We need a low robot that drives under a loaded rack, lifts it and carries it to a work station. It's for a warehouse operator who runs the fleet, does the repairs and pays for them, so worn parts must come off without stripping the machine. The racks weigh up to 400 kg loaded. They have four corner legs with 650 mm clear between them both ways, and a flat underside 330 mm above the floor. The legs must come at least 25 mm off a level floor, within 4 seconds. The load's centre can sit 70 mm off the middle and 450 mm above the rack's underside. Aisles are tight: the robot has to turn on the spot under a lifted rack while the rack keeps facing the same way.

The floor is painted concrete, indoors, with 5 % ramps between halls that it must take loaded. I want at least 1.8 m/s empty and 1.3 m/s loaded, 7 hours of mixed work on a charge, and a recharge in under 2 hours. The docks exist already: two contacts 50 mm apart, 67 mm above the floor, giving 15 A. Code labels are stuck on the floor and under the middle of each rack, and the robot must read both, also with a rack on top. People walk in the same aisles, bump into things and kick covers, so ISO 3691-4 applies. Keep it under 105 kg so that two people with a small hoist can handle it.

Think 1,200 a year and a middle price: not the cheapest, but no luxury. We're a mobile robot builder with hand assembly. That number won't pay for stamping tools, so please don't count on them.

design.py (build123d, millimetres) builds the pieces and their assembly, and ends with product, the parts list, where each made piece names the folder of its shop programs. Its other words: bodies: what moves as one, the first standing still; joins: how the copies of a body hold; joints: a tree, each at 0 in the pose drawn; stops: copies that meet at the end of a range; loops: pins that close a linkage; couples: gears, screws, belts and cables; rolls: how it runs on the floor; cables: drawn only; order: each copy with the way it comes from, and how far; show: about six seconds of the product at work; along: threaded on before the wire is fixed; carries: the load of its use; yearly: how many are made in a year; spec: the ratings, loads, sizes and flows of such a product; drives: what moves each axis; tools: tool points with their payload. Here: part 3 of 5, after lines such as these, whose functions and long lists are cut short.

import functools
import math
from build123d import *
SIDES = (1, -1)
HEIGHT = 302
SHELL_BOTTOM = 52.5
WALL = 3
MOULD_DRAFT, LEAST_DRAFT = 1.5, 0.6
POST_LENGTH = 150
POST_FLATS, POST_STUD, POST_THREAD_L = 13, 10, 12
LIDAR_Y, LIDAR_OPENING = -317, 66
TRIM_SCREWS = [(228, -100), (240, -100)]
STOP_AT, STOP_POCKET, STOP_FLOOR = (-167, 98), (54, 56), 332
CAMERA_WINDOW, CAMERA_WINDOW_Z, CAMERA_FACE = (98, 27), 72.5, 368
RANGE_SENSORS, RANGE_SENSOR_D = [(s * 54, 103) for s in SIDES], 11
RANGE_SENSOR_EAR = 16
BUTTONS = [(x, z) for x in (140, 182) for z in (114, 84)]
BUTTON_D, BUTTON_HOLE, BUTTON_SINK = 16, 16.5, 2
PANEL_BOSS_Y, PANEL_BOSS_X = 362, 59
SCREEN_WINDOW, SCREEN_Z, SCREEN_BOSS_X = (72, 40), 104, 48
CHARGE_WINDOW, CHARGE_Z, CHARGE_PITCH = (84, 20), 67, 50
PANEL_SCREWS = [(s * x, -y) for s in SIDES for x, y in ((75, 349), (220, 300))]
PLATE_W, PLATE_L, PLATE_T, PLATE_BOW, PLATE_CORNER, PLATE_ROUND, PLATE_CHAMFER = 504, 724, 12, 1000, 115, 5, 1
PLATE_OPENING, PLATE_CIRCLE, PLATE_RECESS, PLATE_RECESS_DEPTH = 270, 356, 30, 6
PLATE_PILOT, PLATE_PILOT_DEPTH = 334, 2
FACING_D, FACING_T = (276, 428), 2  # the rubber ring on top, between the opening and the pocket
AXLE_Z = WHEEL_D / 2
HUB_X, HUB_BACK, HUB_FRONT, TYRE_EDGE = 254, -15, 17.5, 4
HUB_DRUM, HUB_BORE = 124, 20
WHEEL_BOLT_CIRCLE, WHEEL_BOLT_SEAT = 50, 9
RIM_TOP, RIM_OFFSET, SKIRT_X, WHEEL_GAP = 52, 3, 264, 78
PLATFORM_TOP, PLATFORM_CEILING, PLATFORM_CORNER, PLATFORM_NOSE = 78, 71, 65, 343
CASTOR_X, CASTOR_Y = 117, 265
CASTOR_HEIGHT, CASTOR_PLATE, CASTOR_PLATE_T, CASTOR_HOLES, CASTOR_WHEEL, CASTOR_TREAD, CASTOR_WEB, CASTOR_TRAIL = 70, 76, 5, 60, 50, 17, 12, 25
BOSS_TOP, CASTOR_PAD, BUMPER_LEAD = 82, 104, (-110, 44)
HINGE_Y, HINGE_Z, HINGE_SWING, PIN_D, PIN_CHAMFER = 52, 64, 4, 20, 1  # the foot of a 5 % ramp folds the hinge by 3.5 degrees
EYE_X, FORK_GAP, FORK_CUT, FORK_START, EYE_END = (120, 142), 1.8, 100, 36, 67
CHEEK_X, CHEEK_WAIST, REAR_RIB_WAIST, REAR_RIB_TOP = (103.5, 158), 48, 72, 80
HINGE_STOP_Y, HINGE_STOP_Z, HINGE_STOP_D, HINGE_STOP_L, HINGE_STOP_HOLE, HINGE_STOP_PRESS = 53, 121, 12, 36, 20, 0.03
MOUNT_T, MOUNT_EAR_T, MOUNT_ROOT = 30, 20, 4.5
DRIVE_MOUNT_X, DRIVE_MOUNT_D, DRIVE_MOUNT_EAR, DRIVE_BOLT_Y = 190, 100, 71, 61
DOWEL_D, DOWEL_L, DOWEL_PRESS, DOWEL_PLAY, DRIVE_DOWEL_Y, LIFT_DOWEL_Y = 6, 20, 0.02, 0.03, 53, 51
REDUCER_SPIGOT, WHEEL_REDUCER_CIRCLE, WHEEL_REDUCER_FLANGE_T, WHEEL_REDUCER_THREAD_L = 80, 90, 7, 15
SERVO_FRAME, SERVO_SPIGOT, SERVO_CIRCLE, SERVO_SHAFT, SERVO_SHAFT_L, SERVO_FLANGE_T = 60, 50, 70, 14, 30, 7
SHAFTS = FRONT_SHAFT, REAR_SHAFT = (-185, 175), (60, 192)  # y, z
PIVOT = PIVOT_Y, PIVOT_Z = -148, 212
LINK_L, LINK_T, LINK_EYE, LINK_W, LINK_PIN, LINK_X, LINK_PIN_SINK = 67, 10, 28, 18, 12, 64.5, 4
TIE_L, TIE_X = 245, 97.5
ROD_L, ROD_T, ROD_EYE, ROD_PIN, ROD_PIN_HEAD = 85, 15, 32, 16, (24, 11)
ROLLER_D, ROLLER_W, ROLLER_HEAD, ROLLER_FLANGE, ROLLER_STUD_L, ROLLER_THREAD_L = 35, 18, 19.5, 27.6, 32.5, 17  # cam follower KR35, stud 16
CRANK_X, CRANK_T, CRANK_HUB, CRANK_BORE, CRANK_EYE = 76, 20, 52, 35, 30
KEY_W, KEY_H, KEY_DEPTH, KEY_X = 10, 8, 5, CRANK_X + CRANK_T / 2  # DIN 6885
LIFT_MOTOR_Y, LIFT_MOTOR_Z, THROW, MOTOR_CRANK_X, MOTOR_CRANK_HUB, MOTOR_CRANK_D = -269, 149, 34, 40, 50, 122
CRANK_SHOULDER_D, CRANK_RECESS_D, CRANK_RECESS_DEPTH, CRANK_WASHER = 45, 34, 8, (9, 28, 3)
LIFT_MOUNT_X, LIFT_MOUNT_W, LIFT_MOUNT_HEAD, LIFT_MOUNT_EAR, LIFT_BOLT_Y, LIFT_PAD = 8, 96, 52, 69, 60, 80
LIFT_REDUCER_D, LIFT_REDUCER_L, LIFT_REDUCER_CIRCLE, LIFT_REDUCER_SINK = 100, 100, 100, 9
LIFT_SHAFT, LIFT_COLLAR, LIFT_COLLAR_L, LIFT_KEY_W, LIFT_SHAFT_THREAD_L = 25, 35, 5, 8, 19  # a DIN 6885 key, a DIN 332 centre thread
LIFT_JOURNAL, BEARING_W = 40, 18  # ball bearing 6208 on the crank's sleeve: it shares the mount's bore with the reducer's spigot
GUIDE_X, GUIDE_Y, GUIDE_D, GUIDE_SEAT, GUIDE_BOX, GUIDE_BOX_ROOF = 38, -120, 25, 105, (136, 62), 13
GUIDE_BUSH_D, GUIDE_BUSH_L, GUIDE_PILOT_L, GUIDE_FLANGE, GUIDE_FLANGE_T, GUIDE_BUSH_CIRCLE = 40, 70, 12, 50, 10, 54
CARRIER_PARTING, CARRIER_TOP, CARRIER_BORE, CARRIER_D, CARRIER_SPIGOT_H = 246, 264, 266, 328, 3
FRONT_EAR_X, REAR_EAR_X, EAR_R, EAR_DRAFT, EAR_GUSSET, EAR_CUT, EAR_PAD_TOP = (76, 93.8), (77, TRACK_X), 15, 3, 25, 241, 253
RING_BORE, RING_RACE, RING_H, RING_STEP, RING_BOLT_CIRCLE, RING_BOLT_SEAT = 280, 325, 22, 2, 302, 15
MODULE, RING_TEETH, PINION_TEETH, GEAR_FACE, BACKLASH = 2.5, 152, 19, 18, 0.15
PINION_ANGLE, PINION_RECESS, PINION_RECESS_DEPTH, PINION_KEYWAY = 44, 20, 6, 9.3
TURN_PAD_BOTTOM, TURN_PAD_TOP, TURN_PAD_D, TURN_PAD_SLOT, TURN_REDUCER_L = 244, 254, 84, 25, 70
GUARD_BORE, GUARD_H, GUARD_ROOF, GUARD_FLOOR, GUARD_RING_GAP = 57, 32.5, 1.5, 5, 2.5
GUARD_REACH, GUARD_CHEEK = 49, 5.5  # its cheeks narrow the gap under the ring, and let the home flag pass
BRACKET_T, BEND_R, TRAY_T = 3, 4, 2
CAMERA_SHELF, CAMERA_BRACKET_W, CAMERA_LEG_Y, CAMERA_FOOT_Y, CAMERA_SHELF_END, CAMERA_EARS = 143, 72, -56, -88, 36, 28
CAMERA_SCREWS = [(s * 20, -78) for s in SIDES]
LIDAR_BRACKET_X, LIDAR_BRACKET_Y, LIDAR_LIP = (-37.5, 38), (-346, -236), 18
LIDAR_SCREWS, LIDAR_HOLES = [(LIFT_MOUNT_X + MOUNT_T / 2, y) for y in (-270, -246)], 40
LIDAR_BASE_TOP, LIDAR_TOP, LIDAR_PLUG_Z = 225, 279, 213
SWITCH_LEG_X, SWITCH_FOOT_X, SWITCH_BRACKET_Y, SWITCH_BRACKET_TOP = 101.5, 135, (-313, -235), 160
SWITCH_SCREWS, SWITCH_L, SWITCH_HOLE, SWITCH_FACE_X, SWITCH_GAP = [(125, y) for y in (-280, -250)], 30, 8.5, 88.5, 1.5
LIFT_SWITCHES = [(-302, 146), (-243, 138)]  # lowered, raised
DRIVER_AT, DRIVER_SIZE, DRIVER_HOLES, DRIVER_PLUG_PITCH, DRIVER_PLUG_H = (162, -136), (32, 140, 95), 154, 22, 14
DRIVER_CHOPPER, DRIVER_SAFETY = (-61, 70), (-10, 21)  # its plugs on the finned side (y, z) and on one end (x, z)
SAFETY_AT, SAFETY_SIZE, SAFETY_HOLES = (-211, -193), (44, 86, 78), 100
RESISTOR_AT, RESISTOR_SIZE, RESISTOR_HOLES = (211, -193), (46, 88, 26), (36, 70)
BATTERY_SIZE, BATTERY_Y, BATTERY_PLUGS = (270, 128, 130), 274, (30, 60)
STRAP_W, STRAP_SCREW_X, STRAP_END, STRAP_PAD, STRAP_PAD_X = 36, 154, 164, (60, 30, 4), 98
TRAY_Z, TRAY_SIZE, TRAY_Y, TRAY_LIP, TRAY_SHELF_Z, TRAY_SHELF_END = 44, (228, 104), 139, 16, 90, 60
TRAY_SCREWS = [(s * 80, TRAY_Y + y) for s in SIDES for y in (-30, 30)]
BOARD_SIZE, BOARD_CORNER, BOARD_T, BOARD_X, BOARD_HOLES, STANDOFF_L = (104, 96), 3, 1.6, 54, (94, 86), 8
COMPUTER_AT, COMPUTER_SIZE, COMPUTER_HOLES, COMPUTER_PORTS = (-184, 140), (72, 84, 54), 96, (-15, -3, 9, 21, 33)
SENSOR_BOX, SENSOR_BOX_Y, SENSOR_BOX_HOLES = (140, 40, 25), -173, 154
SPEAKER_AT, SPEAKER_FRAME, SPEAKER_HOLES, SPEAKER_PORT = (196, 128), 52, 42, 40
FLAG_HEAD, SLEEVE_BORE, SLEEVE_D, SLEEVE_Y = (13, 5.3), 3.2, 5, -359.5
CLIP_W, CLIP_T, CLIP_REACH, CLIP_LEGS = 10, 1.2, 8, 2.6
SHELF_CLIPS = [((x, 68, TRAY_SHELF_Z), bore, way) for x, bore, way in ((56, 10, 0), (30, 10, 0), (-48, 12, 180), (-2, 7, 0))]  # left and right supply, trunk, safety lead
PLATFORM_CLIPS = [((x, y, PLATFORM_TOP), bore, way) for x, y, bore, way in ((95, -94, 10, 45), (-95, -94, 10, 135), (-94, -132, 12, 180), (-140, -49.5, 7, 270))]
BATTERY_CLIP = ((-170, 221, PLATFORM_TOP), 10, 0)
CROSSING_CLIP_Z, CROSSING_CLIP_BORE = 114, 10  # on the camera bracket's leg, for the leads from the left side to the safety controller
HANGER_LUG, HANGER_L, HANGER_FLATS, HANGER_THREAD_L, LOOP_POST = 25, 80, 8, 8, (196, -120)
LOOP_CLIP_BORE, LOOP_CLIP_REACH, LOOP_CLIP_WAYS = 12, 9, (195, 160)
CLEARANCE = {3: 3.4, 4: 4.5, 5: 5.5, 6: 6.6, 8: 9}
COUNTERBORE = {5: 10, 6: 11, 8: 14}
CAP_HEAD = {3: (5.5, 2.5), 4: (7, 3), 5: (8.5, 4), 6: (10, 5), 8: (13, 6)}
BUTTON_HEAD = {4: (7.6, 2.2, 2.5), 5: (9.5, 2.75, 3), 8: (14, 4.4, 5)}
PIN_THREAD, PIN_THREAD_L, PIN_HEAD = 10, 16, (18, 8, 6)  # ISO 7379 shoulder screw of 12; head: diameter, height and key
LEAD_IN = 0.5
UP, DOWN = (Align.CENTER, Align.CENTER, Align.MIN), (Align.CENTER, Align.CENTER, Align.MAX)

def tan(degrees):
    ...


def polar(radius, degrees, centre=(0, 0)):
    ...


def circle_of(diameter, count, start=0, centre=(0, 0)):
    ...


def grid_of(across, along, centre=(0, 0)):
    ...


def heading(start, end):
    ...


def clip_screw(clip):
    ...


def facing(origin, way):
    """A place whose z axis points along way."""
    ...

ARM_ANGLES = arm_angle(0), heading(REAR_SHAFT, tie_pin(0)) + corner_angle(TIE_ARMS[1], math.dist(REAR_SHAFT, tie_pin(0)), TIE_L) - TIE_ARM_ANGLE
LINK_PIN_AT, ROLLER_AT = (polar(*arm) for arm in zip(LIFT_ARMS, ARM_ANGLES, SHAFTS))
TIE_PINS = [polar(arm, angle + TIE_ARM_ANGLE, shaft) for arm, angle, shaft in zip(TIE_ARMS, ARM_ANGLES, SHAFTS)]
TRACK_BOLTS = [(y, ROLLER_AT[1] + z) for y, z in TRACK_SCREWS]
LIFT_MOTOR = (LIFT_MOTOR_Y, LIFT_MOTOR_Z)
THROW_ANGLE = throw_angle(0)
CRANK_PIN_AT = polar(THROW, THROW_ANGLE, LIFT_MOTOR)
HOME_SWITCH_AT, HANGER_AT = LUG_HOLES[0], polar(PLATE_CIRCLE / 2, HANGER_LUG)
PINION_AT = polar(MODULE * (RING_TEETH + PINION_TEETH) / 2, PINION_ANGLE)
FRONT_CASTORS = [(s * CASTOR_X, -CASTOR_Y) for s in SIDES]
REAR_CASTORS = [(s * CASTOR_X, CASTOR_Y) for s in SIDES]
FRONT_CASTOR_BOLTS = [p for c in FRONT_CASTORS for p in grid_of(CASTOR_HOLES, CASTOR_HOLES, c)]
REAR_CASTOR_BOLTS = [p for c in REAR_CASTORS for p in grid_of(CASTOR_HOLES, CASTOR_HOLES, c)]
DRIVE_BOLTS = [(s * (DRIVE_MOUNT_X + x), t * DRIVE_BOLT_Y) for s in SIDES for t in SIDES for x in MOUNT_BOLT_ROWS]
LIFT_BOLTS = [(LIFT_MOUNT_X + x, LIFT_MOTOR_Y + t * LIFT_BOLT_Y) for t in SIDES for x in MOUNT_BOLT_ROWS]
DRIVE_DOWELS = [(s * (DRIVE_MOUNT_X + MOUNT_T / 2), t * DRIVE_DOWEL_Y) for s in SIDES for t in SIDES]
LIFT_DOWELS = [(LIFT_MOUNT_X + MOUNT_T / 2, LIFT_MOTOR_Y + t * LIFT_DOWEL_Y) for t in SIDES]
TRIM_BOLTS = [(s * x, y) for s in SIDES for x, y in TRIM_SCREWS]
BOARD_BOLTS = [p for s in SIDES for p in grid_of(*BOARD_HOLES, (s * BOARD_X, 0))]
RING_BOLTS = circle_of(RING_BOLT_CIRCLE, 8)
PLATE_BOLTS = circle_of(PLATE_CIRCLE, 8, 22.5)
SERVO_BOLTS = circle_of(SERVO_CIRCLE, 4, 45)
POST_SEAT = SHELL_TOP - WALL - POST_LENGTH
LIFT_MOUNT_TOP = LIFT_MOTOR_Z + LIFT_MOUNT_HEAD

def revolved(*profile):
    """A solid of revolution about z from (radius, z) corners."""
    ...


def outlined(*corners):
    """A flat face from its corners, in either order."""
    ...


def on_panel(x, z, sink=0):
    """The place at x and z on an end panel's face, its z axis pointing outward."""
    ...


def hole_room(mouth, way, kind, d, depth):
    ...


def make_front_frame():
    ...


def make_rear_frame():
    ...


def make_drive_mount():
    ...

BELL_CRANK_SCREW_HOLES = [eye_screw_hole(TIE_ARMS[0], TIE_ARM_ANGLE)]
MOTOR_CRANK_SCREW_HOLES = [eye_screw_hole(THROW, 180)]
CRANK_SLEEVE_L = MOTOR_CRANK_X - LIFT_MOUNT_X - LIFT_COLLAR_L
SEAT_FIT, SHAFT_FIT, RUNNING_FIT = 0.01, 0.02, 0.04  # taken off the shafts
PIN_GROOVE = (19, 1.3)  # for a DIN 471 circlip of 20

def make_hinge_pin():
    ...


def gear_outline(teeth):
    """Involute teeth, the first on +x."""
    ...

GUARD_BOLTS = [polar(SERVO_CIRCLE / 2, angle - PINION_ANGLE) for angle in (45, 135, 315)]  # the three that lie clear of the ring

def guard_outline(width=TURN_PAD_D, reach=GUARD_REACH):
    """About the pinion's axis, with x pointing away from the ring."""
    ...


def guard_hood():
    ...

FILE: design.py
def make_pinion_guard():
    with BuildPart() as guard:
        extrude(guard_outline(), amount=GUARD_CHEEK, dir=(0, 0, 1))
        extrude(guard_hood(), amount=GUARD_H, dir=(0, 0, 1))
        extrude(guard_outline(GUARD_BORE, 2 * GUARD_REACH), amount=GUARD_H - GUARD_ROOF, dir=(0, 0, 1), mode=Mode.SUBTRACT)
        with Locations(*[(*p, GUARD_H) for p in GUARD_BOLTS]):
            CounterBoreHole(CLEARANCE[5] / 2, COUNTERBORE[5] / 2, GUARD_H - GUARD_FLOOR)
    return guard.part


def make_slewing_inner_ring():
    race, middle = RING_RACE / 2 - 0.25, (RING_H + RING_STEP) / 2
    with BuildPart() as inner:  # the row of crossed rollers is one ridge
        add(revolved((RING_BORE / 2, 0), (race, 0), (race, middle - 4), (race + 4.2, middle), (race, middle + 4), (race, RING_H), (RING_BORE / 2, RING_H)))
        with Locations(*[(*p, RING_H) for p in RING_BOLTS]):
            CounterBoreHole(CLEARANCE[6] / 2, COUNTERBORE[6] / 2, RING_H - RING_BOLT_SEAT)
    return inner.part


def make_slewing_outer_ring():
    race, middle, top = RING_RACE / 2 + 0.25, (RING_H - RING_STEP) / 2, RING_H + PLATE_PILOT_DEPTH - 0.3
    with BuildPart() as outer:
        extrude(Rot(0, 0, PINION_ANGLE + 180 / RING_TEETH) * gear_outline(RING_TEETH), amount=GEAR_FACE, dir=(0, 0, 1))
        Cylinder(PLATE_CIRCLE / 2 + 8, RING_H, align=UP)
        Cylinder(PLATE_PILOT / 2 - 0.1, top, align=UP)
        add(revolved((0, 0), (race, 0), (race, middle - 3.7), (race + 3.9, middle), (race, middle + 3.7), (race, top), (0, top)), mode=Mode.SUBTRACT)
        with Locations(*[(*p, RING_H) for p in PLATE_BOLTS]):
            Hole(4)
    return outer.part


# ---------------------------------------------------------------- Sheet metal, charging contacts and posts

CAMERA_BRACKET_PATH = [(CAMERA_FOOT_Y, PLATFORM_TOP + BRACKET_T / 2), (CAMERA_LEG_Y, PLATFORM_TOP + BRACKET_T / 2), (CAMERA_LEG_Y, CAMERA_SHELF - BRACKET_T / 2), (CAMERA_SHELF_END, CAMERA_SHELF - BRACKET_T / 2)]
CAMERA_HOLES = circle_of(2 * CAMERA_EARS, 4)
CROSSING_SCREW = (0, CAMERA_LEG_Y + BRACKET_T / 2, CROSSING_CLIP_Z - CROSSING_CLIP_BORE / 2 - CLIP_REACH)
LIDAR_BRACKET_PATH = [(LIDAR_BRACKET_X[0], LIFT_MOUNT_TOP + LIDAR_LIP), (LIDAR_BRACKET_X[0], LIFT_MOUNT_TOP + BRACKET_T / 2), (LIDAR_BRACKET_X[1], LIFT_MOUNT_TOP + BRACKET_T / 2)]
LIDAR_BOLTS = grid_of(LIDAR_HOLES, LIDAR_HOLES, (0, LIDAR_Y))
SWITCH_BRACKET_PATH = [(SWITCH_LEG_X, SWITCH_BRACKET_TOP), (SWITCH_LEG_X, PLATFORM_TOP + BRACKET_T / 2), (SWITCH_FOOT_X, PLATFORM_TOP + BRACKET_T / 2)]
STRAP_LEG, STRAP_TOP = BATTERY_SIZE[0] / 2 + 1 + BRACKET_T / 2, BOSS_TOP + BATTERY_SIZE[2] + STRAP_PAD[2] + BRACKET_T / 2
STRAP_PATH = [(s * x, z) for s in (-1, 1) for x, z in [(STRAP_LEG, STRAP_TOP), (STRAP_LEG, PLATFORM_TOP + BRACKET_T / 2), (STRAP_END, PLATFORM_TOP + BRACKET_T / 2)][::s]]
TRAY_WALL, TRAY_SHELF = (TRAY_SIZE[1] - TRAY_T) / 2, TRAY_SHELF_Z - TRAY_Z - TRAY_T / 2
TRAY_PATH = [(TRAY_SHELF_END - TRAY_Y, TRAY_SHELF), (-TRAY_WALL, TRAY_SHELF), (-TRAY_WALL, TRAY_T / 2), (TRAY_WALL, TRAY_T / 2), (TRAY_WALL, TRAY_LIP)]
TRAY_BEND_R, STANDOFF_HOLE, CLINCH_HOLE = 3, 4.2, 5.4
SHELF_NUTS = [(x, y - TRAY_Y) for x, y in map(clip_screw, SHELF_CLIPS)]


def folded(path, plane, span, thickness=BRACKET_T, radius=BEND_R):
    """A strip bent along path, its middle line in plane, and as wide as span along the plane's normal."""
    with BuildPart() as strip:
        with BuildSketch(plane.offset(span[0])):
            with BuildLine():
                FilletPolyline(*path, radius=radius + thickness / 2)
            trace(line_width=thickness)
        extrude(amount=span[1] - span[0], dir=plane.z_dir)
    return strip.part


def make_camera_bracket():
    with BuildPart() as bracket:
        add(folded(CAMERA_BRACKET_PATH, Plane.YZ, (-CAMERA_BRACKET_W / 2, CAMERA_BRACKET_W / 2)))
        with Locations(*[(*p, PLATFORM_TOP) for p in CAMERA_SCREWS]):
            Hole(CLEARANCE[5] / 2)
        with Locations(*[(*p, CAMERA_SHELF) for p in CAMERA_HOLES]):
            Hole(1.5)
        with Locations(facing(CROSSING_SCREW, (0, 1, 0))):
            Hole(2, BRACKET_T)
    return bracket.part


def make_lidar_bracket():
    with BuildPart() as bracket:
        add(folded(LIDAR_BRACKET_PATH, Plane.XZ, (-LIDAR_BRACKET_Y[1], -LIDAR_BRACKET_Y[0])))
        with Locations(*[(*p, LIFT_MOUNT_TOP) for p in LIDAR_SCREWS]):
            Hole(CLEARANCE[5] / 2)
        add([hole_room((*p, LIFT_MOUNT_TOP), (0, 0, 1), "sunk", 3, BRACKET_T) for p in LIDAR_BOLTS], mode=Mode.SUBTRACT)
    return bracket.part


def make_switch_bracket():
    with BuildPart() as bracket:
        add(folded(SWITCH_BRACKET_PATH, Plane.XZ, (-SWITCH_BRACKET_Y[1], -SWITCH_BRACKET_Y[0])))
        with Locations(*[(*p, PLATFORM_TOP) for p in SWITCH_SCREWS]):
            Hole(CLEARANCE[5] / 2)
        with Locations(*[facing((SWITCH_LEG_X, *p), (1, 0, 0)) for p in LIFT_SWITCHES]):
            Hole(SWITCH_HOLE / 2)
    return bracket.part


def make_battery_strap():
    with BuildPart() as strap:
        add(folded(STRAP_PATH, Plane.XZ, (-STRAP_W / 2, STRAP_W / 2)))
        with GridLocations(2 * STRAP_SCREW_X, 0, 2, 1):
            Hole(CLEARANCE[5] / 2)
    return strap.part


def make_tray():
    with BuildPart() as tray:
        add(folded(TRAY_PATH, Plane.YZ, (-TRAY_SIZE[0] / 2, TRAY_SIZE[0] / 2), TRAY_T, TRAY_BEND_R))
        with Locations(*[(x, y - TRAY_Y) for x, y in TRAY_SCREWS]):
            Hole(CLEARANCE[4] / 2)
        with Locations(*BOARD_BOLTS):
            Hole(STANDOFF_HOLE / 2)
        with Locations(*SHELF_NUTS):
            Hole(CLINCH_HOLE / 2)
    return tray.part


def bare_board():
    with BuildPart() as board:
        with BuildSketch():
            RectangleRounded(*BOARD_SIZE, BOARD_CORNER)
            with GridLocations(*BOARD_HOLES, 2, 2):
                Circle(1.6, mode=Mode.SUBTRACT)
        extrude(amount=BOARD_T)
    return board.part


def make_power_board():
    return bare_board()


def make_control_board():
    return bare_board()


PANEL_EAR_T, BLOCK_NOSE, BLOCK_L, CONTACT_D, CONTACT_T, CONTACT_SINK, CONTACT_STUD, CONTACT_THREAD_L = 3, 10, 130, 15, 4, 2, 20, 14
CONTACT_HOLE, CONTACT_SEAT = 6.2, 15.5
CONTACT_NUT_T = 3


def make_contact_block():
    with BuildPart() as block:
        with BuildSketch():
            SlotOverall(BLOCK_L, CHARGE_WINDOW[1] - 1)
        extrude(amount=-PANEL_EAR_T)
        with BuildSketch():
            SlotOverall(CHARGE_WINDOW[0] - 1, CHARGE_WINDOW[1] - 1)
        extrude(amount=BLOCK_NOSE)
        with Locations((0, 0, BLOCK_NOSE)):
            with GridLocations(CHARGE_PITCH, 0, 2, 1):
                CounterBoreHole(CONTACT_HOLE / 2, CONTACT_SEAT / 2, CONTACT_SINK)
        with GridLocations(2 * PANEL_BOSS_X, 0, 2, 1):
            Hole(CLEARANCE[3] / 2)
    return block.part


def make_charge_contact():
    return revolved((0, CONTACT_T), (CONTACT_D / 2 - 1, CONTACT_T), (CONTACT_D / 2, CONTACT_T - 1), (CONTACT_D / 2, 0), (3, 0), (3, 0.7 - CONTACT_STUD), (2.3, -CONTACT_STUD), (0, -CONTACT_STUD))


def make_post():
    tip = POST_LENGTH + POST_STUD
    with BuildPart() as post:
        with BuildSketch():
            RegularPolygon(POST_FLATS / 2, 6, major_radius=False)
        extrude(amount=POST_LENGTH)
        add(revolved((0, POST_LENGTH), (2.5, POST_LENGTH), (2.5, tip - LEAD_IN), (2.5 - LEAD_IN, tip), (0, tip)))
        add(hole_room((0, 0, 0), (0, 0, 1), "blind", 5, POST_THREAD_L), mode=Mode.SUBTRACT)
    return post.part


# ---------------------------------------------------------------- Bought units, their insides

SERVO_BRAKE_L, SERVO_ENCODER_L, SERVO_KEY, SERVO_GLAND_L = 28, 20, (5, 9), 5


def servo_face(notched=False):
    with BuildSketch() as face:
        Rectangle(SERVO_FRAME, SERVO_FRAME)
        Circle(REDUCER_SPIGOT / 2 - 0.5, mode=Mode.INTERSECT)
        if notched:  # room for the flange's screws
            with GridLocations(SERVO_FRAME, SERVO_FRAME, 2, 2):
                RectangleRounded(21, 21, 5, mode=Mode.SUBTRACT)
    return face.sketch


def servo_stator(length):
    back = length - SERVO_BRAKE_L - SERVO_ENCODER_L
    with BuildPart() as stator:
        extrude(servo_face(), amount=SERVO_FLANGE_T, dir=(0, 0, -1))
        extrude(servo_face(True), amount=back, dir=(0, 0, -1))
        Cylinder(SERVO_SPIGOT / 2 - 0.01, 3, align=UP)
        with Locations(*SERVO_BOLTS):
            Hole(CLEARANCE[5] / 2)
        Hole(SERVO_SHAFT / 2 + 0.03)
        with Locations((0, 0, -12)):
            Cylinder(15.5, back - 20, align=DOWN, mode=Mode.SUBTRACT)
    return stator.part


def servo_rotor(length):
    back = length - SERVO_BRAKE_L - SERVO_ENCODER_L
    with BuildPart() as rotor:
        with Locations((0, 0, SERVO_SHAFT_L)):
            Cylinder(SERVO_SHAFT / 2 - 0.005, SERVO_SHAFT_L + length - 8, align=DOWN)
        with Locations((0, 0, -12.2)):
            Cylinder(15, back - 20.4, align=DOWN)  # magnets
        with Locations((0, 0, 8)):
            Box(SERVO_KEY[1], SERVO_KEY[0], 20, align=(Align.MIN, Align.CENTER, Align.MIN))
    return rotor.part


def servo_brake(plug=False):
    """The lead for windings and brake is moulded on, or ends in a keyed plug here."""
    with BuildPart() as brake:
        extrude(servo_face(True), amount=SERVO_BRAKE_L, dir=(0, 0, -1))
        Hole(SERVO_SHAFT / 2 + 0.2)
        with Locations((0, SERVO_FRAME / 2, -SERVO_BRAKE_L / 2)):
            if plug:
                Box(20, 18, 18)
            else:
                Cylinder(7, 2 * SERVO_GLAND_L, rotation=(90, 0, 0))
    return brake.part


def servo_encoder(plug=False):
    with BuildPart() as encoder:
        extrude(servo_face(True), amount=SERVO_ENCODER_L, dir=(0, 0, -1))
        chamfer(encoder.edges().group_by(Axis.Z)[0], 1.5)
        Cylinder(SERVO_SHAFT / 2 + 0.2, 13, align=DOWN, mode=Mode.SUBTRACT)
        with Locations((0, SERVO_FRAME / 2, -SERVO_ENCODER_L / 2)):
            if plug:
                Box(14, 16, 12)
            else:
                Cylinder(5, 2 * SERVO_GLAND_L, rotation=(90, 0, 0))
    return encoder.part


def reducer_inlet():
    """What a reducer leaves free for the motor's spigot and screws, and for its own sun shaft."""
    with BuildPart() as room:
        Cylinder(SERVO_SPIGOT / 2, 4, align=UP)
        Cylinder(12.05, 33, align=UP)
        with Locations(*SERVO_BOLTS):
            Cylinder(2.5, 12, align=UP)
    return room.part


def make_sun_shaft():
    with BuildPart() as sun:
        add(revolved((0, 4.5), (12, 4.5), (12, 32.8), (6, 32.8), (6, 44), (0, 44)))
        Cylinder(SERVO_SHAFT / 2, SERVO_SHAFT_L + 0.5, align=UP, mode=Mode.SUBTRACT)
        Box(SERVO_KEY[1] + 0.3, SERVO_KEY[0], SERVO_SHAFT_L, align=(Align.MIN, Align.CENTER, Align.MIN), mode=Mode.SUBTRACT)
    return sun.part


WHEEL_REDUCER_L = HUB_X - DRIVE_MOUNT_X


def make_wheel_reducer_housing():
    spigot, flange, nose = REDUCER_SPIGOT / 2 - 0.02, MOUNT_T + WHEEL_REDUCER_FLANGE_T, WHEEL_REDUCER_L - 5
    with BuildPart() as housing:
        add(revolved(
            (0, 0), (spigot, 0), (spigot, MOUNT_T), (DRIVE_MOUNT_D / 2, MOUNT_T), (DRIVE_MOUNT_D / 2, flange), (37, flange), (37, nose),
            (31.03, nose), (31.03, 46.1), (33.2, 46.1), (33.2, 37.9), (31.03, 37.9), (31.03, 33), (0, 33),
        ))  # fmt: skip
        add(reducer_inlet(), mode=Mode.SUBTRACT)
        with PolarLocations(WHEEL_REDUCER_CIRCLE / 2, 6, 30):
            Hole(CLEARANCE[5] / 2)
    return housing.part


def make_wheel_reducer_output():
    face, pilot = WHEEL_REDUCER_L, HUB_BORE / 2 - 0.02
    with BuildPart() as output:
        add(revolved((6.5, 33.2), (31, 33.2), (31, 38), (33, 38), (33, 46), (31, 46), (31, face), (pilot, face), (pilot, face + 5), (0, face + 5), (0, 44.5), (6.5, 44.5)))
        with Locations(*[(*p, face) for p in circle_of(WHEEL_BOLT_CIRCLE, 6)]):
            Cylinder(3, 14, align=DOWN, mode=Mode.SUBTRACT)
    return output.part


def inline_reducer_housing(length, body, flange, bolts, thread, spigot, nose, journal):
    with BuildPart() as housing:
        extrude(servo_face(), amount=20, dir=(0, 0, 1))
        with Locations((0, 0, 20)):
            Cylinder(body / 2, length - 20, align=UP)
        with BuildSketch(Plane.XY.offset(length)):
            Rectangle(flange, flange)
            Circle(bolts / 2 + thread - 0.5, mode=Mode.INTERSECT)
        extrude(amount=-10)
        with Locations(*[(*p, length) for p in circle_of(bolts, 4, 45)]):
            Cylinder(thread / 2, 12, align=DOWN, mode=Mode.SUBTRACT)
        with Locations((0, 0, length)):
            Cylinder(spigot / 2 - 0.02, nose, align=UP)
        with Locations((0, 0, length + nose)):
            Cylinder(spigot / 2 - 8, 2, align=DOWN, mode=Mode.SUBTRACT)  # its seal lies in here
        add(reducer_inlet(), mode=Mode.SUBTRACT)
        add(revolved((0, 33), (body / 2 - 8, 33), (body / 2 - 8, length - 15), (journal / 2 + 0.03, length - 15), (journal / 2 + 0.03, length + nose), (0, length + nose)), mode=Mode.SUBTRACT)
    return housing.part


def inline_reducer_output(length, body, journal, shoulder, shaft, end, key):
    with BuildPart() as output:
        add(revolved(
            (6.5, 33.2), (body / 2 - 9, 33.2), (body / 2 - 9, length - 15.2), (journal / 2, length - 15.2), (journal / 2, length + shoulder),
            (shaft / 2 - 0.005, length + shoulder), (shaft / 2 - 0.005, length + end), (0, length + end), (0, 44.5), (6.5, 44.5),
        ))  # fmt: skip
        with Locations((0, 0, length + shoulder + 0.5)):
            Box(key[1], key[0], end - shoulder - 1, align=(Align.MIN, Align.CENTER, Align.MIN))
    return output.part


LIFT_SHAFT_END = LIFT_COLLAR_L + CRANK_SLEEVE_L + CRANK_T - CRANK_RECESS_DEPTH - 0.5


def make_lift_reducer_housing():
    return inline_reducer_housing(LIFT_REDUCER_L, LIFT_REDUCER_D - 1, LIFT_REDUCER_D, LIFT_REDUCER_CIRCLE, 6, REDUCER_SPIGOT, LIFT_COLLAR_L - 1, LIFT_COLLAR)


def make_lift_reducer_output():
    with BuildPart() as output:
        add(inline_reducer_output(LIFT_REDUCER_L, LIFT_REDUCER_D, LIFT_COLLAR, LIFT_COLLAR_L, LIFT_SHAFT, LIFT_SHAFT_END, (LIFT_KEY_W, LIFT_SHAFT / 2 + KEY_H - KEY_DEPTH)))
        with Locations((0, 0, LIFT_REDUCER_L + LIFT_SHAFT_END)):
            Cylinder(4, LIFT_SHAFT_THREAD_L, align=DOWN, mode=Mode.SUBTRACT)
    return output.part


def make_bearing_inner_ring():
    bore, middle = LIFT_JOURNAL / 2, BEARING_W / 2  # the row of balls is one ridge
    return revolved((bore + 1.1, 0), (26, 0), (26, middle - 6), (34, middle), (26, middle + 6), (26, BEARING_W), (bore + 1.1, BEARING_W), (bore, BEARING_W - 1.1), (bore, 1.1))


def make_bearing_outer_ring():
    rim, middle = REDUCER_SPIGOT / 2, BEARING_W / 2
    return revolved((26.3, 0.5), (34, 0.5), (34, 0), (rim - 1.1, 0), (rim, 1.1), (rim, BEARING_W - 1.1), (rim - 1.1, BEARING_W), (34, BEARING_W), (34, BEARING_W - 0.5), (26.3, BEARING_W - 0.5), (26.3, middle + 5.83), (34.07, middle), (26.3, middle - 5.83))


def make_roller_stud():
    r, flange, race, thread_end = ROD_PIN / 2, ROLLER_FLANGE / 2, 10.2, ROLLER_THREAD_L - ROLLER_STUD_L
    shank_r, under_head = r - SEAT_FIT / 2, ROLLER_HEAD - 2.5
    return with_socket(revolved(
        (0, ROLLER_HEAD), (flange, ROLLER_HEAD), (flange, under_head), (race, under_head), (race, 2.5), (flange, 2.5), (flange, 0),
        (shank_r, 0), (shank_r, thread_end), (r, thread_end), *shank(ROD_PIN, ROLLER_STUD_L),
    ), ROLLER_HEAD, 8, 6)  # fmt: skip


def make_roller():
    rim, seal, race, low, high = ROLLER_D / 2, ROLLER_FLANGE / 2 + 0.1, 10.23, 0.8, 0.8 + ROLLER_W  # the needles are part of the ring
    return revolved(
        (seal, low), (rim - 0.6, low), (rim, low + 0.6), (rim, high - 0.6), (rim - 0.6, high), (seal, high),
        (seal, ROLLER_HEAD - 2.6), (race, ROLLER_HEAD - 2.6), (race, 2.6), (seal, 2.6),
    )  # fmt: skip


def make_turn_reducer_housing():
    return inline_reducer_housing(TURN_REDUCER_L, SERVO_FRAME - 1, SERVO_FRAME, SERVO_CIRCLE, 5, SERVO_SPIGOT, 4, 22)


TURN_SHOULDER = CARRIER_TOP + RING_STEP - TURN_PAD_BOTTOM
TURN_SHAFT_END = TURN_SHOULDER + GEAR_FACE - PINION_RECESS_DEPTH - 0.5


def make_turn_reducer_output():
    with BuildPart() as output:
        add(inline_reducer_output(TURN_REDUCER_L, SERVO_FRAME - 1, 22, TURN_SHOULDER, SERVO_SHAFT, TURN_SHAFT_END, SERVO_KEY))
        with Locations((0, 0, TURN_REDUCER_L + TURN_SHAFT_END)):
            Cylinder(2.5, 13, align=DOWN, mode=Mode.SUBTRACT)
    return output.part


def make_castor_plate():
    with BuildPart() as plate:
        with BuildSketch():
            RectangleRounded(CASTOR_PLATE, CASTOR_PLATE, 8)
            with GridLocations(CASTOR_HOLES, CASTOR_HOLES, 2, 2):
                Circle(CLEARANCE[8] / 2, mode=Mode.SUBTRACT)
        extrude(amount=-CASTOR_PLATE_T)
        add(revolved((0, 0), (20, 0), (20, -8), (24, -8), (24, -12), (0, -12)))  # inner race of the swivel
    return plate.part


def make_castor_fork():
    axle = CASTOR_WHEEL / 2 - CASTOR_HEIGHT
    with BuildPart() as fork:
        add(revolved((20.05, -5.5), (29, -5.5), (29, -17), (0, -17), (0, -12.05), (24.05, -12.05), (24.05, -7.95), (20.05, -7.95)))
        with BuildSketch(Plane.YZ):
            add(outlined((-26, -17), (22, -17), (10 - CASTOR_TRAIL, axle - 4), (-11 - CASTOR_TRAIL, axle)))
            with Locations((-CASTOR_TRAIL, axle)):
                Circle(11)
                Circle(5.03, mode=Mode.SUBTRACT)
        extrude(amount=CASTOR_WEB / 2, both=True)
    return fork.part


def make_castor_wheels():
    with BuildPart() as wheels:
        with Locations(*[(0, 0, s * ((CASTOR_WEB + CASTOR_TREAD) / 2 + 0.3)) for s in SIDES]):
            Cylinder(CASTOR_WHEEL / 2, CASTOR_TREAD)
        fillet(wheels.edges().filter_by(GeomType.CIRCLE), 3)
        Cylinder(5, 30)
    return wheels.part


def make_linear_bush():
    with BuildPart() as bush:
        with BuildSketch():
            RectangleRounded(GUIDE_FLANGE, GUIDE_FLANGE, 5)
            with PolarLocations(GUIDE_BUSH_CIRCLE / 2, 4, 45):
                Circle(CLEARANCE[6] / 2, mode=Mode.SUBTRACT)
        extrude(amount=GUIDE_FLANGE_T)
        with Locations((0, 0, -GUIDE_PILOT_L)):
            Cylinder((GUIDE_BUSH_D - SEAT_FIT) / 2, GUIDE_PILOT_L + GUIDE_BUSH_L, align=UP)
        Hole((GUIDE_D + RUNNING_FIT) / 2)
    return bush.part


def make_lidar():
    base, plug, top = (z - LIFT_MOUNT_TOP - BRACKET_T for z in (LIDAR_BASE_TOP, LIDAR_PLUG_Z, LIDAR_TOP))
    with BuildPart() as lidar:
        with BuildSketch():
            RectangleRounded(60, 60, 5)
        extrude(amount=base)
        add(revolved((0, base), (26, base), (23, top - 7), (22, top - 7), (21.5, top), (0, top)))
        with Locations((0, 0, base)):
            with GridLocations(48, 48, 2, 2):
                Cylinder(2.7, 4, align=UP)
        with GridLocations(LIDAR_HOLES, LIDAR_HOLES, 2, 2):
            Cylinder(1.5, 7, align=UP, mode=Mode.SUBTRACT)
        with Locations((-12, 33, plug)):
            Box(22, 8, 12)  # plugs: supply and data, protective outputs
    return lidar.part


def panel_ears(reach):
    with BuildPart() as ears:
        with BuildSketch():
            SlotCenterToCenter(2 * reach, 10)
            with GridLocations(2 * reach, 0, 2, 1):
                Circle(CLEARANCE[3] / 2, mode=Mode.SUBTRACT)
        extrude(amount=-PANEL_EAR_T)
    return ears.part


def make_depth_camera():
    face = CAMERA_FACE - PANEL_BOSS_Y
    with BuildPart() as camera:
        with BuildSketch(Plane.XY.offset(face)):
            SlotOverall(CAMERA_WINDOW[0] - 3, CAMERA_WINDOW[1] - 2)
        extrude(amount=-24)
        chamfer(camera.edges().group_by(Axis.Z)[-1], 1)
        add(panel_ears(PANEL_BOSS_X))
        with BuildSketch(Plane.XY.offset(face)):  # lenses and projector
            with Locations((-32, 0), (-14, 0), (28, 0)):
                Circle(5)
            with Locations((9, 0)):
                RectangleRounded(15, 10, 1.5)
        extrude(amount=-0.8, mode=Mode.SUBTRACT)
    return camera.part


def make_touch_screen():
    with BuildPart() as screen:
        with Locations((0, 0, -5)):
            Box(80, 44, 10, align=UP)
            Box(SCREEN_WINDOW[0] - 2, SCREEN_WINDOW[1] - 2, 14, align=UP)
        add(panel_ears(SCREEN_BOSS_X))
    return screen.part


def make_code_camera():
    with BuildPart() as camera:
        with BuildSketch():
            SlotCenterToCenter(2 * CAMERA_EARS, 12)
            with GridLocations(2 * CAMERA_EARS, 0, 2, 1):
                Circle(CLEARANCE[3] / 2, mode=Mode.SUBTRACT)
        extrude(amount=3)
        with BuildSketch():
            RectangleRounded(44, 44, 5)
        extrude(amount=30)
        add(revolved((0, 30), (21, 30), (21, 38), (18, 38), (12, 33), (8, 33), (8, 37), (0, 37)))  # ring lamp and lens
    return camera.part


def make_range_sensor():
    with BuildPart() as sensor:
        add(revolved((0, 7), (RANGE_SENSOR_D / 2, 7), (RANGE_SENSOR_D / 2, 0), (7.5, 0), (7.5, -7), (0, -7)))
        with BuildSketch():
            SlotCenterPoint((RANGE_SENSOR_EAR / 2, 0), (RANGE_SENSOR_EAR, 0), 9)
            with Locations((RANGE_SENSOR_EAR, 0)):
                Circle(CLEARANCE[3] / 2, mode=Mode.SUBTRACT)
        extrude(amount=-PANEL_EAR_T)
    return sensor.part


def make_stop_body():
    return revolved((0, 0), (6.6, 0), (6.6, 5), (17.5, 5), (18.5, 4), (18.5, 0), (BUTTON_D / 2, 0), (BUTTON_D / 2, -11), (7.5, -11), (7.5, -30), (0, -30))


def make_stop_head():
    with BuildPart() as head:
        add(revolved((0, 4), (6.55, 4), (6.55, 9), (13.5, 9), (13.5, 18), (15, 19), (15, 28), (0, 28)))
        fillet(head.edges().group_by(Axis.Z)[-1].filter_by(GeomType.CIRCLE), 4)
    return head.part


def make_button_body():
    return revolved((0, -2), (6.05, -2), (6.05, 2), (8.2, 2), (9, 1.2), (9, 0), (BUTTON_D / 2, 0), (BUTTON_D / 2, -13), (7, -13), (7, -22), (0, -22))


def make_button_cap():
    return revolved((0, -0.5), (6, -0.5), (6, 2), (5.6, 2.4), (3.4, 2.4), (3.4, 2), (2.6, 2), (2.6, 2.4), (0, 2.4))


def make_proximity_switch():
    return revolved((0, 0), (4, 0), (4, -SWITCH_L + 3), (3, -SWITCH_L), (0, -SWITCH_L))


def make_servo_driver():
    w, length, h = DRIVER_SIZE
    with BuildPart() as driver:
        Box(w, length, h, align=UP)
        Box(w, DRIVER_HOLES + 12, 3, align=UP)
        with GridLocations(0, DRIVER_HOLES, 1, 2):
            Hole(CLEARANCE[5] / 2)
        with Locations((w / 2, 0, 8)):  # cooling fins
            with GridLocations(0, 10, 1, 13):
                Box(16, 6, h, align=UP, mode=Mode.SUBTRACT)
        with Locations((-5, 0, h)):  # keyed plugs: supply, two motors, two encoders, bus
            with GridLocations(0, DRIVER_PLUG_PITCH, 1, 6):
                Box(12, 17, DRIVER_PLUG_H, align=UP)
        with Locations((w / 2 - 2, *DRIVER_CHOPPER)):
            Box(12, 14, 12)  # keyed plug for a braking resistor
        with Locations((DRIVER_SAFETY[0], length / 2, DRIVER_SAFETY[1])):
            Box(10, 8, 16)  # keyed plug for the safety controller's lead
    return driver.part


def make_braking_resistor():
    w, length, h = RESISTOR_SIZE
    with BuildPart() as resistor:
        Box(w, length, 3, align=UP)
        Box(h, length, h, align=UP)
        with Locations((0, 0, h)):  # cooling fins
            with GridLocations(4.5, 0, 5, 1):
                Box(2.5, length, 6, mode=Mode.SUBTRACT)
        with Locations(*grid_of(*RESISTOR_HOLES)[::3]):
            Hole(CLEARANCE[4] / 2)
    return resistor.part


def make_safety_controller():
    w, length, h = SAFETY_SIZE
    with BuildPart() as controller:
        Box(w, length, h, align=UP)
        fillet(controller.edges().filter_by(Axis.Z), 2)
        Box(14, SAFETY_HOLES + 10, 3, align=UP)
        with GridLocations(0, SAFETY_HOLES, 1, 2):
            Hole(CLEARANCE[4] / 2)
        with Locations(*[(13, s * length / 2, 42) for s in SIDES]):  # keyed plugs at both ends and on the inner side
            Box(12, 6, 56)
        with Locations((w / 2, 14 - length / 2, 60)):
            Box(6, 20, 30)
        with Locations((-5, length / 2, 68)):  # for both wheels' encoders and the left driver
            Box(22, 6, 10)
    return controller.part


def make_battery():
    with BuildPart() as battery:
        Box(*BATTERY_SIZE, align=UP)
        fillet(battery.edges().filter_by(Axis.Y), 6)
        with Locations(*[(0, CASTOR_Y - BATTERY_Y + s * (STRAP_W / 2 + 2.2), BATTERY_SIZE[2]) for s in SIDES]):
            Box(BATTERY_SIZE[0] - 40, 4, STRAP_PAD[2] + BRACKET_T, align=UP)  # the strap lies between these ribs
        with Locations(*[(s * BATTERY_PLUGS[0], -BATTERY_SIZE[1] / 2, BATTERY_PLUGS[1]) for s in SIDES]):
            Box(26, 20, 16)  # keyed plugs for power and for the management's bus
    return battery.part


def make_computer():
    w, length, h = COMPUTER_SIZE
    with BuildPart() as computer:
        Box(w, length, h, align=UP)
        Box(30, COMPUTER_HOLES + 10, 3, align=UP)
        with GridLocations(0, COMPUTER_HOLES, 1, 2):
            Hole(CLEARANCE[4] / 2)
        with Locations((6, 0, h)):
            with GridLocations(7, 0, 8, 1):
                Box(4, length, 12, mode=Mode.SUBTRACT)
        with Locations(*[(w / 2, y, h - 6) for y in COMPUTER_PORTS]):
            Box(12, 10, 8)  # keyed plugs
        with Locations(*[(x, y, h) for x, y in ANTENNAS]):
            Cylinder(3, 8, align=DOWN, mode=Mode.SUBTRACT)
    return computer.part


ANTENNAS = [(-28.5, s * 28) for s in SIDES]


def make_antenna():
    return revolved((0, -6), (3, -6), (3, 0), (5, 0), (5, 25), (3.5, 105), (0, 106))

def make_sensor_box():
    w, length, h = SENSOR_BOX
    with BuildPart() as box:
        Box(w, length, h, align=UP)
        fillet(box.edges().filter_by(Axis.Z), 3)
        Box(SENSOR_BOX_HOLES + 12, 12, 3, align=UP)
        with GridLocations(SENSOR_BOX_HOLES, 0, 2, 1):
            Hole(CLEARANCE[5] / 2)
        with Locations((-47, -length / 2, 14), (56, -length / 2, 14)):
            Box(36, 6, 16)  # keyed plugs
    return box.part


def make_speaker():
    with BuildPart() as speaker:
        with BuildSketch():
            RectangleRounded(SPEAKER_FRAME, SPEAKER_FRAME, 5)
            with GridLocations(SPEAKER_HOLES, SPEAKER_HOLES, 2, 2):
                Circle(CLEARANCE[3] / 2, mode=Mode.SUBTRACT)
        extrude(amount=2)
        add(revolved((0, 2), (24, 2), (15, 13), (18, 13), (18, 24), (0, 24)))
        Cone(21, 6, 8, align=UP, mode=Mode.SUBTRACT)
    return speaker.part


# ---------------------------------------------------------------- Standard parts


def ring(bore, outside, thickness):
    with BuildPart() as body:
        Cylinder(outside / 2, thickness, align=UP)
        Hole(bore / 2)
    return body.part


def with_socket(screw, top, key, depth):
    with BuildPart() as body:
        add(screw)
        with BuildSketch(Plane.XY.offset(top)):
            RegularPolygon(key / 2, 6, major_radius=False)
        extrude(amount=-depth, mode=Mode.SUBTRACT)
    return body.part


def shank(d, length):
    tip = min(0.12 * d, 0.6)
    return (d / 2, tip - length), (d / 2 - tip, -length), (0, -length)


@functools.cache
def cap_screw(d, length):
    head, key = CAP_HEAD[d]
    return with_socket(revolved((0, d), (head / 2 - d / 10, d), (head / 2, 0.9 * d), (head / 2, 0), (d / 2, 0), *shank(d, length)), d, key, 0.55 * d)


@functools.cache
def button_screw(d, length):
    head, high, key = BUTTON_HEAD[d]
    return with_socket(revolved((0, high), (0.21 * head, high), (0.45 * head, 0.4 * high), (head / 2, 0.15 * high), (head / 2, 0), (d / 2, 0), *shank(d, length)), high, key, 0.6 * high)


@functools.cache
def sunk_screw(d, length):
    return with_socket(revolved((0, 0), (1.12 * d, 0), (d / 2, -0.62 * d), *shank(d, length)), 0, {3: 2, 5: 3}[d], 0.4 * d)


@functools.cache
def set_screw(d, length):
    return with_socket(revolved((0, 0), (d / 2, 0), *shank(d, length)), 0, d / 2, d / 2)


@functools.cache
def tapping_screw():
    return revolved((0, 2.4), (1.8, 2.4), (2.75, 1.4), (2.75, 0), (1.45, 0), (1.45, -7.2), (0.3, -9.5), (0, -9.5))


@functools.cache
def shoulder_screw(length):
    (head, high, key), r, neck = PIN_HEAD, (LINK_PIN - RUNNING_FIT) / 2, PIN_THREAD / 2 - 1
    return with_socket(revolved((0, length + high), (head / 2 - 0.7, length + high), (head / 2, length + high - 0.7), (head / 2, length), (r, length), (r, 0), (neck, 0), (neck, -3), (PIN_THREAD / 2, -3), *shank(PIN_THREAD, PIN_THREAD_L)), length + high, key, 0.6 * high)


@functools.cache
def nut(d, flats, high):
    with BuildPart() as body:
        with BuildSketch():
            RegularPolygon(flats / 2, 6, major_radius=False)
            Circle(d / 2, mode=Mode.SUBTRACT)
        extrude(amount=high)
    return body.part


def make_lock_nut():
    with BuildPart() as body:
        add(nut(PIN_THREAD, 16, 8.4))
        add(revolved((PIN_THREAD / 2, 8.4), (7.5, 8.4), (7.5, 10.3), (6.4, 11.4), (PIN_THREAD / 2, 11.4)))
    return body.part


def make_hexagon_bolt(d, length):
    with BuildPart() as bolt:
        with BuildSketch():
            RegularPolygon(FLAG_HEAD[0] / 2, 6, major_radius=False)
        extrude(amount=FLAG_HEAD[1])
        add(revolved((0, 0), (d / 2, 0), *shank(d, length)))
    return bolt.part


def make_strap_pad():
    with BuildPart() as pad:
        Box(*STRAP_PAD, align=UP)
    return pad.part


def make_clinch_nut():
    return revolved((2, 2), (3.95, 2), (3.95, 0), (CLINCH_HOLE / 2, 0), (CLINCH_HOLE / 2, -0.9), (2, -0.9))


@functools.cache
def p_clip(bore, d=4, reach=CLIP_REACH):
    """The cable runs along y above the origin, the screw stands toward +x."""
    r, screw = bore / 2 + CLIP_T, bore / 2 + reach
    with BuildPart() as clip:
        with BuildSketch(Plane.XZ):
            Rectangle(screw + CLIP_W / 2, CLIP_LEGS, align=(Align.MIN, Align.MIN))
            with Locations((0, r)):
                Circle(r)
                Circle(bore / 2, mode=Mode.SUBTRACT)
        extrude(amount=CLIP_W / 2, both=True)
        with Locations((screw, 0)):
            Hole(d / 2 + 0.2)
    return clip.part


def make_hanger():
    with BuildPart() as spacer:
        with BuildSketch():
            RegularPolygon(HANGER_FLATS / 2, 6, major_radius=False)
        extrude(amount=HANGER_L)
        add(revolved((0, 0), (2.5, 0), *shank(5, HANGER_THREAD_L)))
        with Locations((0, 0, HANGER_L)):
            Hole(2.5, HANGER_THREAD_L + 2)
    return spacer.part


RING_TERMINAL_HOLE = 6.4  # hole in the ring
RING_TERMINAL_B = 12  # ring's outer diameter
RING_TERMINAL_T = 0.8  # ring thickness
RING_TERMINAL_F = 11  # from the stud's axis to the sleeve
RING_TERMINAL_H = 10.5  # sleeve length
RING_TERMINAL_BARREL = 4.0  # barrel's outer diameter; its bore is BARREL - 2 T
RING_TERMINAL_BARRELL = 4.8  # barrel length
RING_TERMINAL_SLEEVE = 4.9  # sleeve diameter before crimping


def make_ring_terminal_terminal():
    with BuildPart() as terminal:
        with BuildSketch():
            Circle(RING_TERMINAL_B / 2)
            with Locations((RING_TERMINAL_F / 2 - 0.1, 0)):
                Rectangle(RING_TERMINAL_F - 0.2, 0.85 * RING_TERMINAL_BARREL)  # the neck, which runs into the barrel
            Circle(RING_TERMINAL_HOLE / 2, mode=Mode.SUBTRACT)
        extrude(amount=RING_TERMINAL_T)
        with BuildSketch(Plane.YZ.offset(RING_TERMINAL_F - 0.8)):
            with Locations((0, RING_TERMINAL_BARREL / 2)):
                Circle(RING_TERMINAL_BARREL / 2)
                Circle(RING_TERMINAL_BARREL / 2 - RING_TERMINAL_T, mode=Mode.SUBTRACT)
        extrude(amount=RING_TERMINAL_BARRELL)
    return terminal.part


def make_ring_terminal_sleeve():
    with BuildPart() as sleeve:
        with BuildSketch(Plane.YZ.offset(RING_TERMINAL_F)):
            with Locations((0, RING_TERMINAL_BARREL / 2)):
                Circle(RING_TERMINAL_SLEEVE / 2)
                Circle(RING_TERMINAL_BARREL / 2 + 0.03, mode=Mode.SUBTRACT)
        extrude(amount=RING_TERMINAL_H)
        fillet(sleeve.edges().filter_by(GeomType.CIRCLE).group_by(Axis.X)[-1].sort_by(SortBy.RADIUS)[-1], 0.2)
    return sleeve.part


@functools.cache
def flanged_bush(bore, wall, length, flange):
    r = bore / 2 + wall
    return revolved((bore / 2, wall), (flange / 2, wall), (flange / 2, 0), (r, 0), (r, wall - length + 0.6), (r - 0.2, wall - length), (bore / 2, wall - length))


@functools.cache
def circlip(groove, thickness, width, lug, gap):
    inner, across = groove / 2, gap / 2 + 2
    with BuildPart() as clip:
        with BuildSketch():
            with Locations((0, 0.2 * width)):
                Circle(inner + 0.8 * width)
            with Locations((-across, -0.6 * inner), (across, -0.6 * inner)):
                Rectangle(4, inner + lug, align=(Align.CENTER, Align.MAX))
            Circle(inner + lug, mode=Mode.INTERSECT)
            Circle(inner, mode=Mode.SUBTRACT)
            Rectangle(gap, inner + 2 * lug, align=(Align.CENTER, Align.MAX), mode=Mode.SUBTRACT)
            with Locations(*[(s * across, -math.sqrt((inner + lug - 2) ** 2 - across**2)) for s in SIDES]):
                Circle(1, mode=Mode.SUBTRACT)  # for the pliers
        extrude(amount=thickness)
    return clip.part


def make_key():
    with BuildPart() as key:
        Box(KEY_H, KEY_W, CRANK_T, align=(Align.MIN, Align.CENTER, Align.CENTER))
    return key.part


def dowel(d, length):
    r, c = (d + 0.012) / 2, d / 10  # m6
    return revolved((0, 0), (r - c, 0), (r, c), (r, length - c), (r - c, length), (0, length))


def make_insert():
    return revolved((2.5, 0), (3, 0), (3, -8), (2.5, -8))


# ---------------------------------------------------------------- Where the copies stand

ALONG_X, UPWARD, DOWNWARD = (1, 0, 0), (0, 0, 1), (0, 0, -1)
HALVES = [Location(), Rot(0, 0, 180)]  # front and rear, or left and right
FLIP = Rot(180, 0, 0)


def across(x, at, angle=0, way=1):
    """A place on a cross axis through (y, z): its z axis points along way * x, its x axis angle above +y."""
    return Location(Plane((x, *at), x_dir=(0, *polar(1, angle)), z_dir=(way, 0, 0)))


def on_top(points, z):
    return [Pos(*p, z) for p in points]


def from_under(points, z):
    return [Pos(*p, z) * FLIP for p in points]


def within(outer, inner):
    return [a * b for a in outer for b in inner]


PLATE_Z, RING_Z = HEIGHT - FACING_T - PLATE_T, CARRIER_TOP + RING_STEP
CASTORS = [Pos(*at, CASTOR_HEIGHT) * Rot(0, 0, swivel) for at, swivel in zip(FRONT_CASTORS + REAR_CASTORS, (180, 0, 0, 0))]
CASTOR_AXLE = across(0, (-CASTOR_TRAIL, CASTOR_WHEEL / 2 - CASTOR_HEIGHT))
HINGE, HINGE_MIDDLE = (HINGE_Y, HINGE_Z), sum(CHEEK_X) / 2
DRIVES = [half * across(DRIVE_MOUNT_X, (0, AXLE_Z)) for half in HALVES]
WHEELS = within(DRIVES, [Pos(0, 0, WHEEL_REDUCER_L)])
LIFT_DRIVE = across(LIFT_MOUNT_X - LIFT_REDUCER_L, LIFT_MOTOR)
LIFT_MOUNT = across(LIFT_MOUNT_X, LIFT_MOTOR)
MOTOR_CRANK = across(MOTOR_CRANK_X, LIFT_MOTOR, THROW_ANGLE + 180)
TURN_DRIVE = Pos(*PINION_AT, TURN_PAD_BOTTOM - TURN_REDUCER_L) * Rot(0, 0, -90)
PINION = Pos(*PINION_AT, RING_Z) * Rot(0, 0, PINION_ANGLE + 180)
PINION_GUARD = Pos(*PINION_AT, TURN_PAD_TOP) * Rot(0, 0, PINION_ANGLE)
LARGE_SERVOS = [drive * Rot(0, 0, s * 90) for drive, s in zip(DRIVES, SIDES)] + [LIFT_DRIVE]  # left, right, lift
CROSS_SHAFTS = [across(0, *shaft) for shaft in zip(SHAFTS, ARM_ANGLES)]
CRANK_FACE = CRANK_X + CRANK_T
LINKS = [across(s * LINK_X, LINK_PIN_AT, heading(LINK_PIN_AT, PIVOT), s) for s in SIDES]
TIE_RODS = [across(s * (TIE_X + LINK_T), TIE_PINS[0], heading(*TIE_PINS), -s) for s in SIDES]
LINK_PINS = [across(s * (CRANK_X + LINK_PIN_SINK), LINK_PIN_AT, 0, -s) for s in SIDES]  # both links, then the right tie rod's front end and both rear ends
LINK_PINS += [across(s * (CRANK_FACE - LINK_PIN_SINK), pin, 0, s) for pin in TIE_PINS for s in SIDES][1:]
ROLLERS = [across(s * CRANK_FACE, ROLLER_AT, 0, s) for s in SIDES]
TRACK_SCREW_L = 35
TRACK_NUTS = [across(s * REAR_EAR_X[0], at, 0, -s) for s in SIDES for at in TRACK_BOLTS]
CONNECTING_ROD = across(CRANK_X - 0.5 - ROD_T, CRANK_PIN_AT, heading(CRANK_PIN_AT, TIE_PINS[0]))
HOME_SWITCH = Pos(*HOME_SWITCH_AT, RING_Z - FLAG_HEAD[1] - SWITCH_GAP)
CRANK_BEARING = LIFT_MOUNT * Pos(0, 0, MOUNT_T - BEARING_W)
CRANK_END = MOTOR_CRANK * Pos(0, 0, CRANK_T - CRANK_RECESS_DEPTH)
PIN_SCREW_SEATS = [(MOTOR_CRANK, MOTOR_CRANK_SCREW_HOLES[0]), (CROSS_SHAFTS[0] * Pos(0, 0, CRANK_X), BELL_CRANK_SCREW_HOLES[0])]
CLIPS = [*SHELF_CLIPS, BATTERY_CLIP, *PLATFORM_CLIPS]
CROSSING_CLIP = Location(Plane((0, CROSSING_SCREW[1], CROSSING_CLIP_Z), x_dir=DOWNWARD, z_dir=(0, 1, 0)))
HANGER, LOOP_POST_TOP = Pos(*HANGER_AT, CARRIER_PARTING) * FLIP, Pos(*LOOP_POST, POST_SEAT + POST_LENGTH + CLIP_LEGS)
LOOP_CLIPS = [  # on the carrier, on the frame; both hang from their screws
    seat * Rot(0, 0, way) * FLIP * Pos(-LOOP_CLIP_BORE / 2 - LOOP_CLIP_REACH, 0) for seat, way in zip((Pos(*HANGER_AT, CARRIER_PARTING - HANGER_L), LOOP_POST_TOP), LOOP_CLIP_WAYS)
]
TRAY = Pos(0, TRAY_Y, TRAY_Z)
BOARD_Z = TRAY_Z + STANDOFF_L
STOPS = within(HALVES, [facing((STOP_AT[0], -STOP_FLOOR, STOP_AT[1]), (0, -1, 0))])
PUSH_BUTTONS = [on_panel(x, z, BUTTON_SINK) for x, z in BUTTONS]
DEPTH_CAMERA = Plane.XZ.offset(PANEL_BOSS_Y).location * Pos(0, CAMERA_WINDOW_Z)
SCREEN = HALVES[1] * Plane.XZ.offset(PANEL_BOSS_Y).location * Pos(0, SCREEN_Z)
CONTACT_BLOCK = HALVES[1] * Plane.XZ.offset(PANEL_BOSS_Y).location * Pos(0, CHARGE_Z)
CONTACTS = within([CONTACT_BLOCK], [Pos(s * CHARGE_PITCH / 2, 0) for s in SIDES])
LUGS = within(CONTACTS, [Pos(0, 0, -PANEL_EAR_T - CONTACT_NUT_T) * Rot(0, 0, 45) * FLIP])
RANGE_SEATS = [Plane.XZ.offset(PANEL_BOSS_Y).location * Pos(x, z) * Rot(0, 0, 180 * (x > 0)) for x, z in RANGE_SENSORS]
FEET = on_top(PANEL_SCREWS, SHELL_BOTTOM + WALL) + [Pos(x, y, SHELL_BOTTOM + WALL + (abs(x) - TRIM_SCREWS[0][0]) * tan(LEAST_DRAFT)) for x, y in TRIM_BOLTS]
CODE_CAMERAS = [Pos(0, 0, CAMERA_SHELF), Pos(0, 0, CAMERA_SHELF - BRACKET_T) * Rot(0, 0, 90) * FLIP]  # looking up, looking down
PANEL_UNIT_SCREWS = [unit * Pos(s * x, 0, -PANEL_EAR_T) * FLIP for unit, x in ((DEPTH_CAMERA, PANEL_BOSS_X), (SCREEN, SCREEN_BOSS_X), (CONTACT_BLOCK, PANEL_BOSS_X)) for s in SIDES]
PANEL_UNIT_SCREWS += within(RANGE_SEATS, from_under([(RANGE_SENSOR_EAR, 0)], -PANEL_EAR_T))

if __name__ == "__main__":
    panel_nut, switch_nut, sun_shaft = nut(BUTTON_D, 19, 3), nut(8, 13, 4), make_sun_shaft()
    assembly = Compound(children=[
        Location() * make_front_frame(),  # Front frame-1
        Location() * make_rear_frame(),  # Rear frame-1
        *[across(s * x, HINGE, 0, s * way) * flanged_bush(PIN_D, 1.5, 11.5, 30) for s in SIDES for x, way in zip(EYE_X, (-1, 1))],  # Hinge bush
        *[across(s * HINGE_MIDDLE, HINGE) * make_hinge_pin() for s in SIDES],  # Hinge pin
        *[across(s * x, HINGE, 0, s * way) * circlip(PIN_GROOVE[0], 1.2, 2.6, 4, 3.6) for s in SIDES for x, way in zip(CHEEK_X, (-1, 1))],  # Hinge circlip
        *[across(s * (EYE_X[0] + 1), (HINGE_STOP_Y, HINGE_STOP_Z), 0, s) * dowel(HINGE_STOP_D, HINGE_STOP_L) for s in SIDES],  # Stop pin
        *[place * make_castor_plate() for place in CASTORS],  # Castor plate
        *[place * make_castor_fork() for place in CASTORS],  # Castor fork
        *[place * CASTOR_AXLE * make_castor_wheels() for place in CASTORS],  # Castor wheels
        *[place * cap_screw(8, 16) for place in from_under(FRONT_CASTOR_BOLTS + REAR_CASTOR_BOLTS, CASTOR_HEIGHT - CASTOR_PLATE_T)],  # Castor screw
        *[place * dowel(DOWEL_D, DOWEL_L) for place in on_top(DRIVE_DOWELS, RIM_TOP - DOWEL_L / 2) + on_top(LIFT_DOWELS, LIFT_PAD - DOWEL_L / 2)],  # Dowel
        *[place * make_drive_mount() for place in DRIVES],  # Drive mount
        *[place * cap_screw(8, 35) for place in on_top(DRIVE_BOLTS, RIM_TOP + MOUNT_EAR_T) + on_top(LIFT_BOLTS, LIFT_PAD + MOUNT_EAR_T)],  # Mount screw
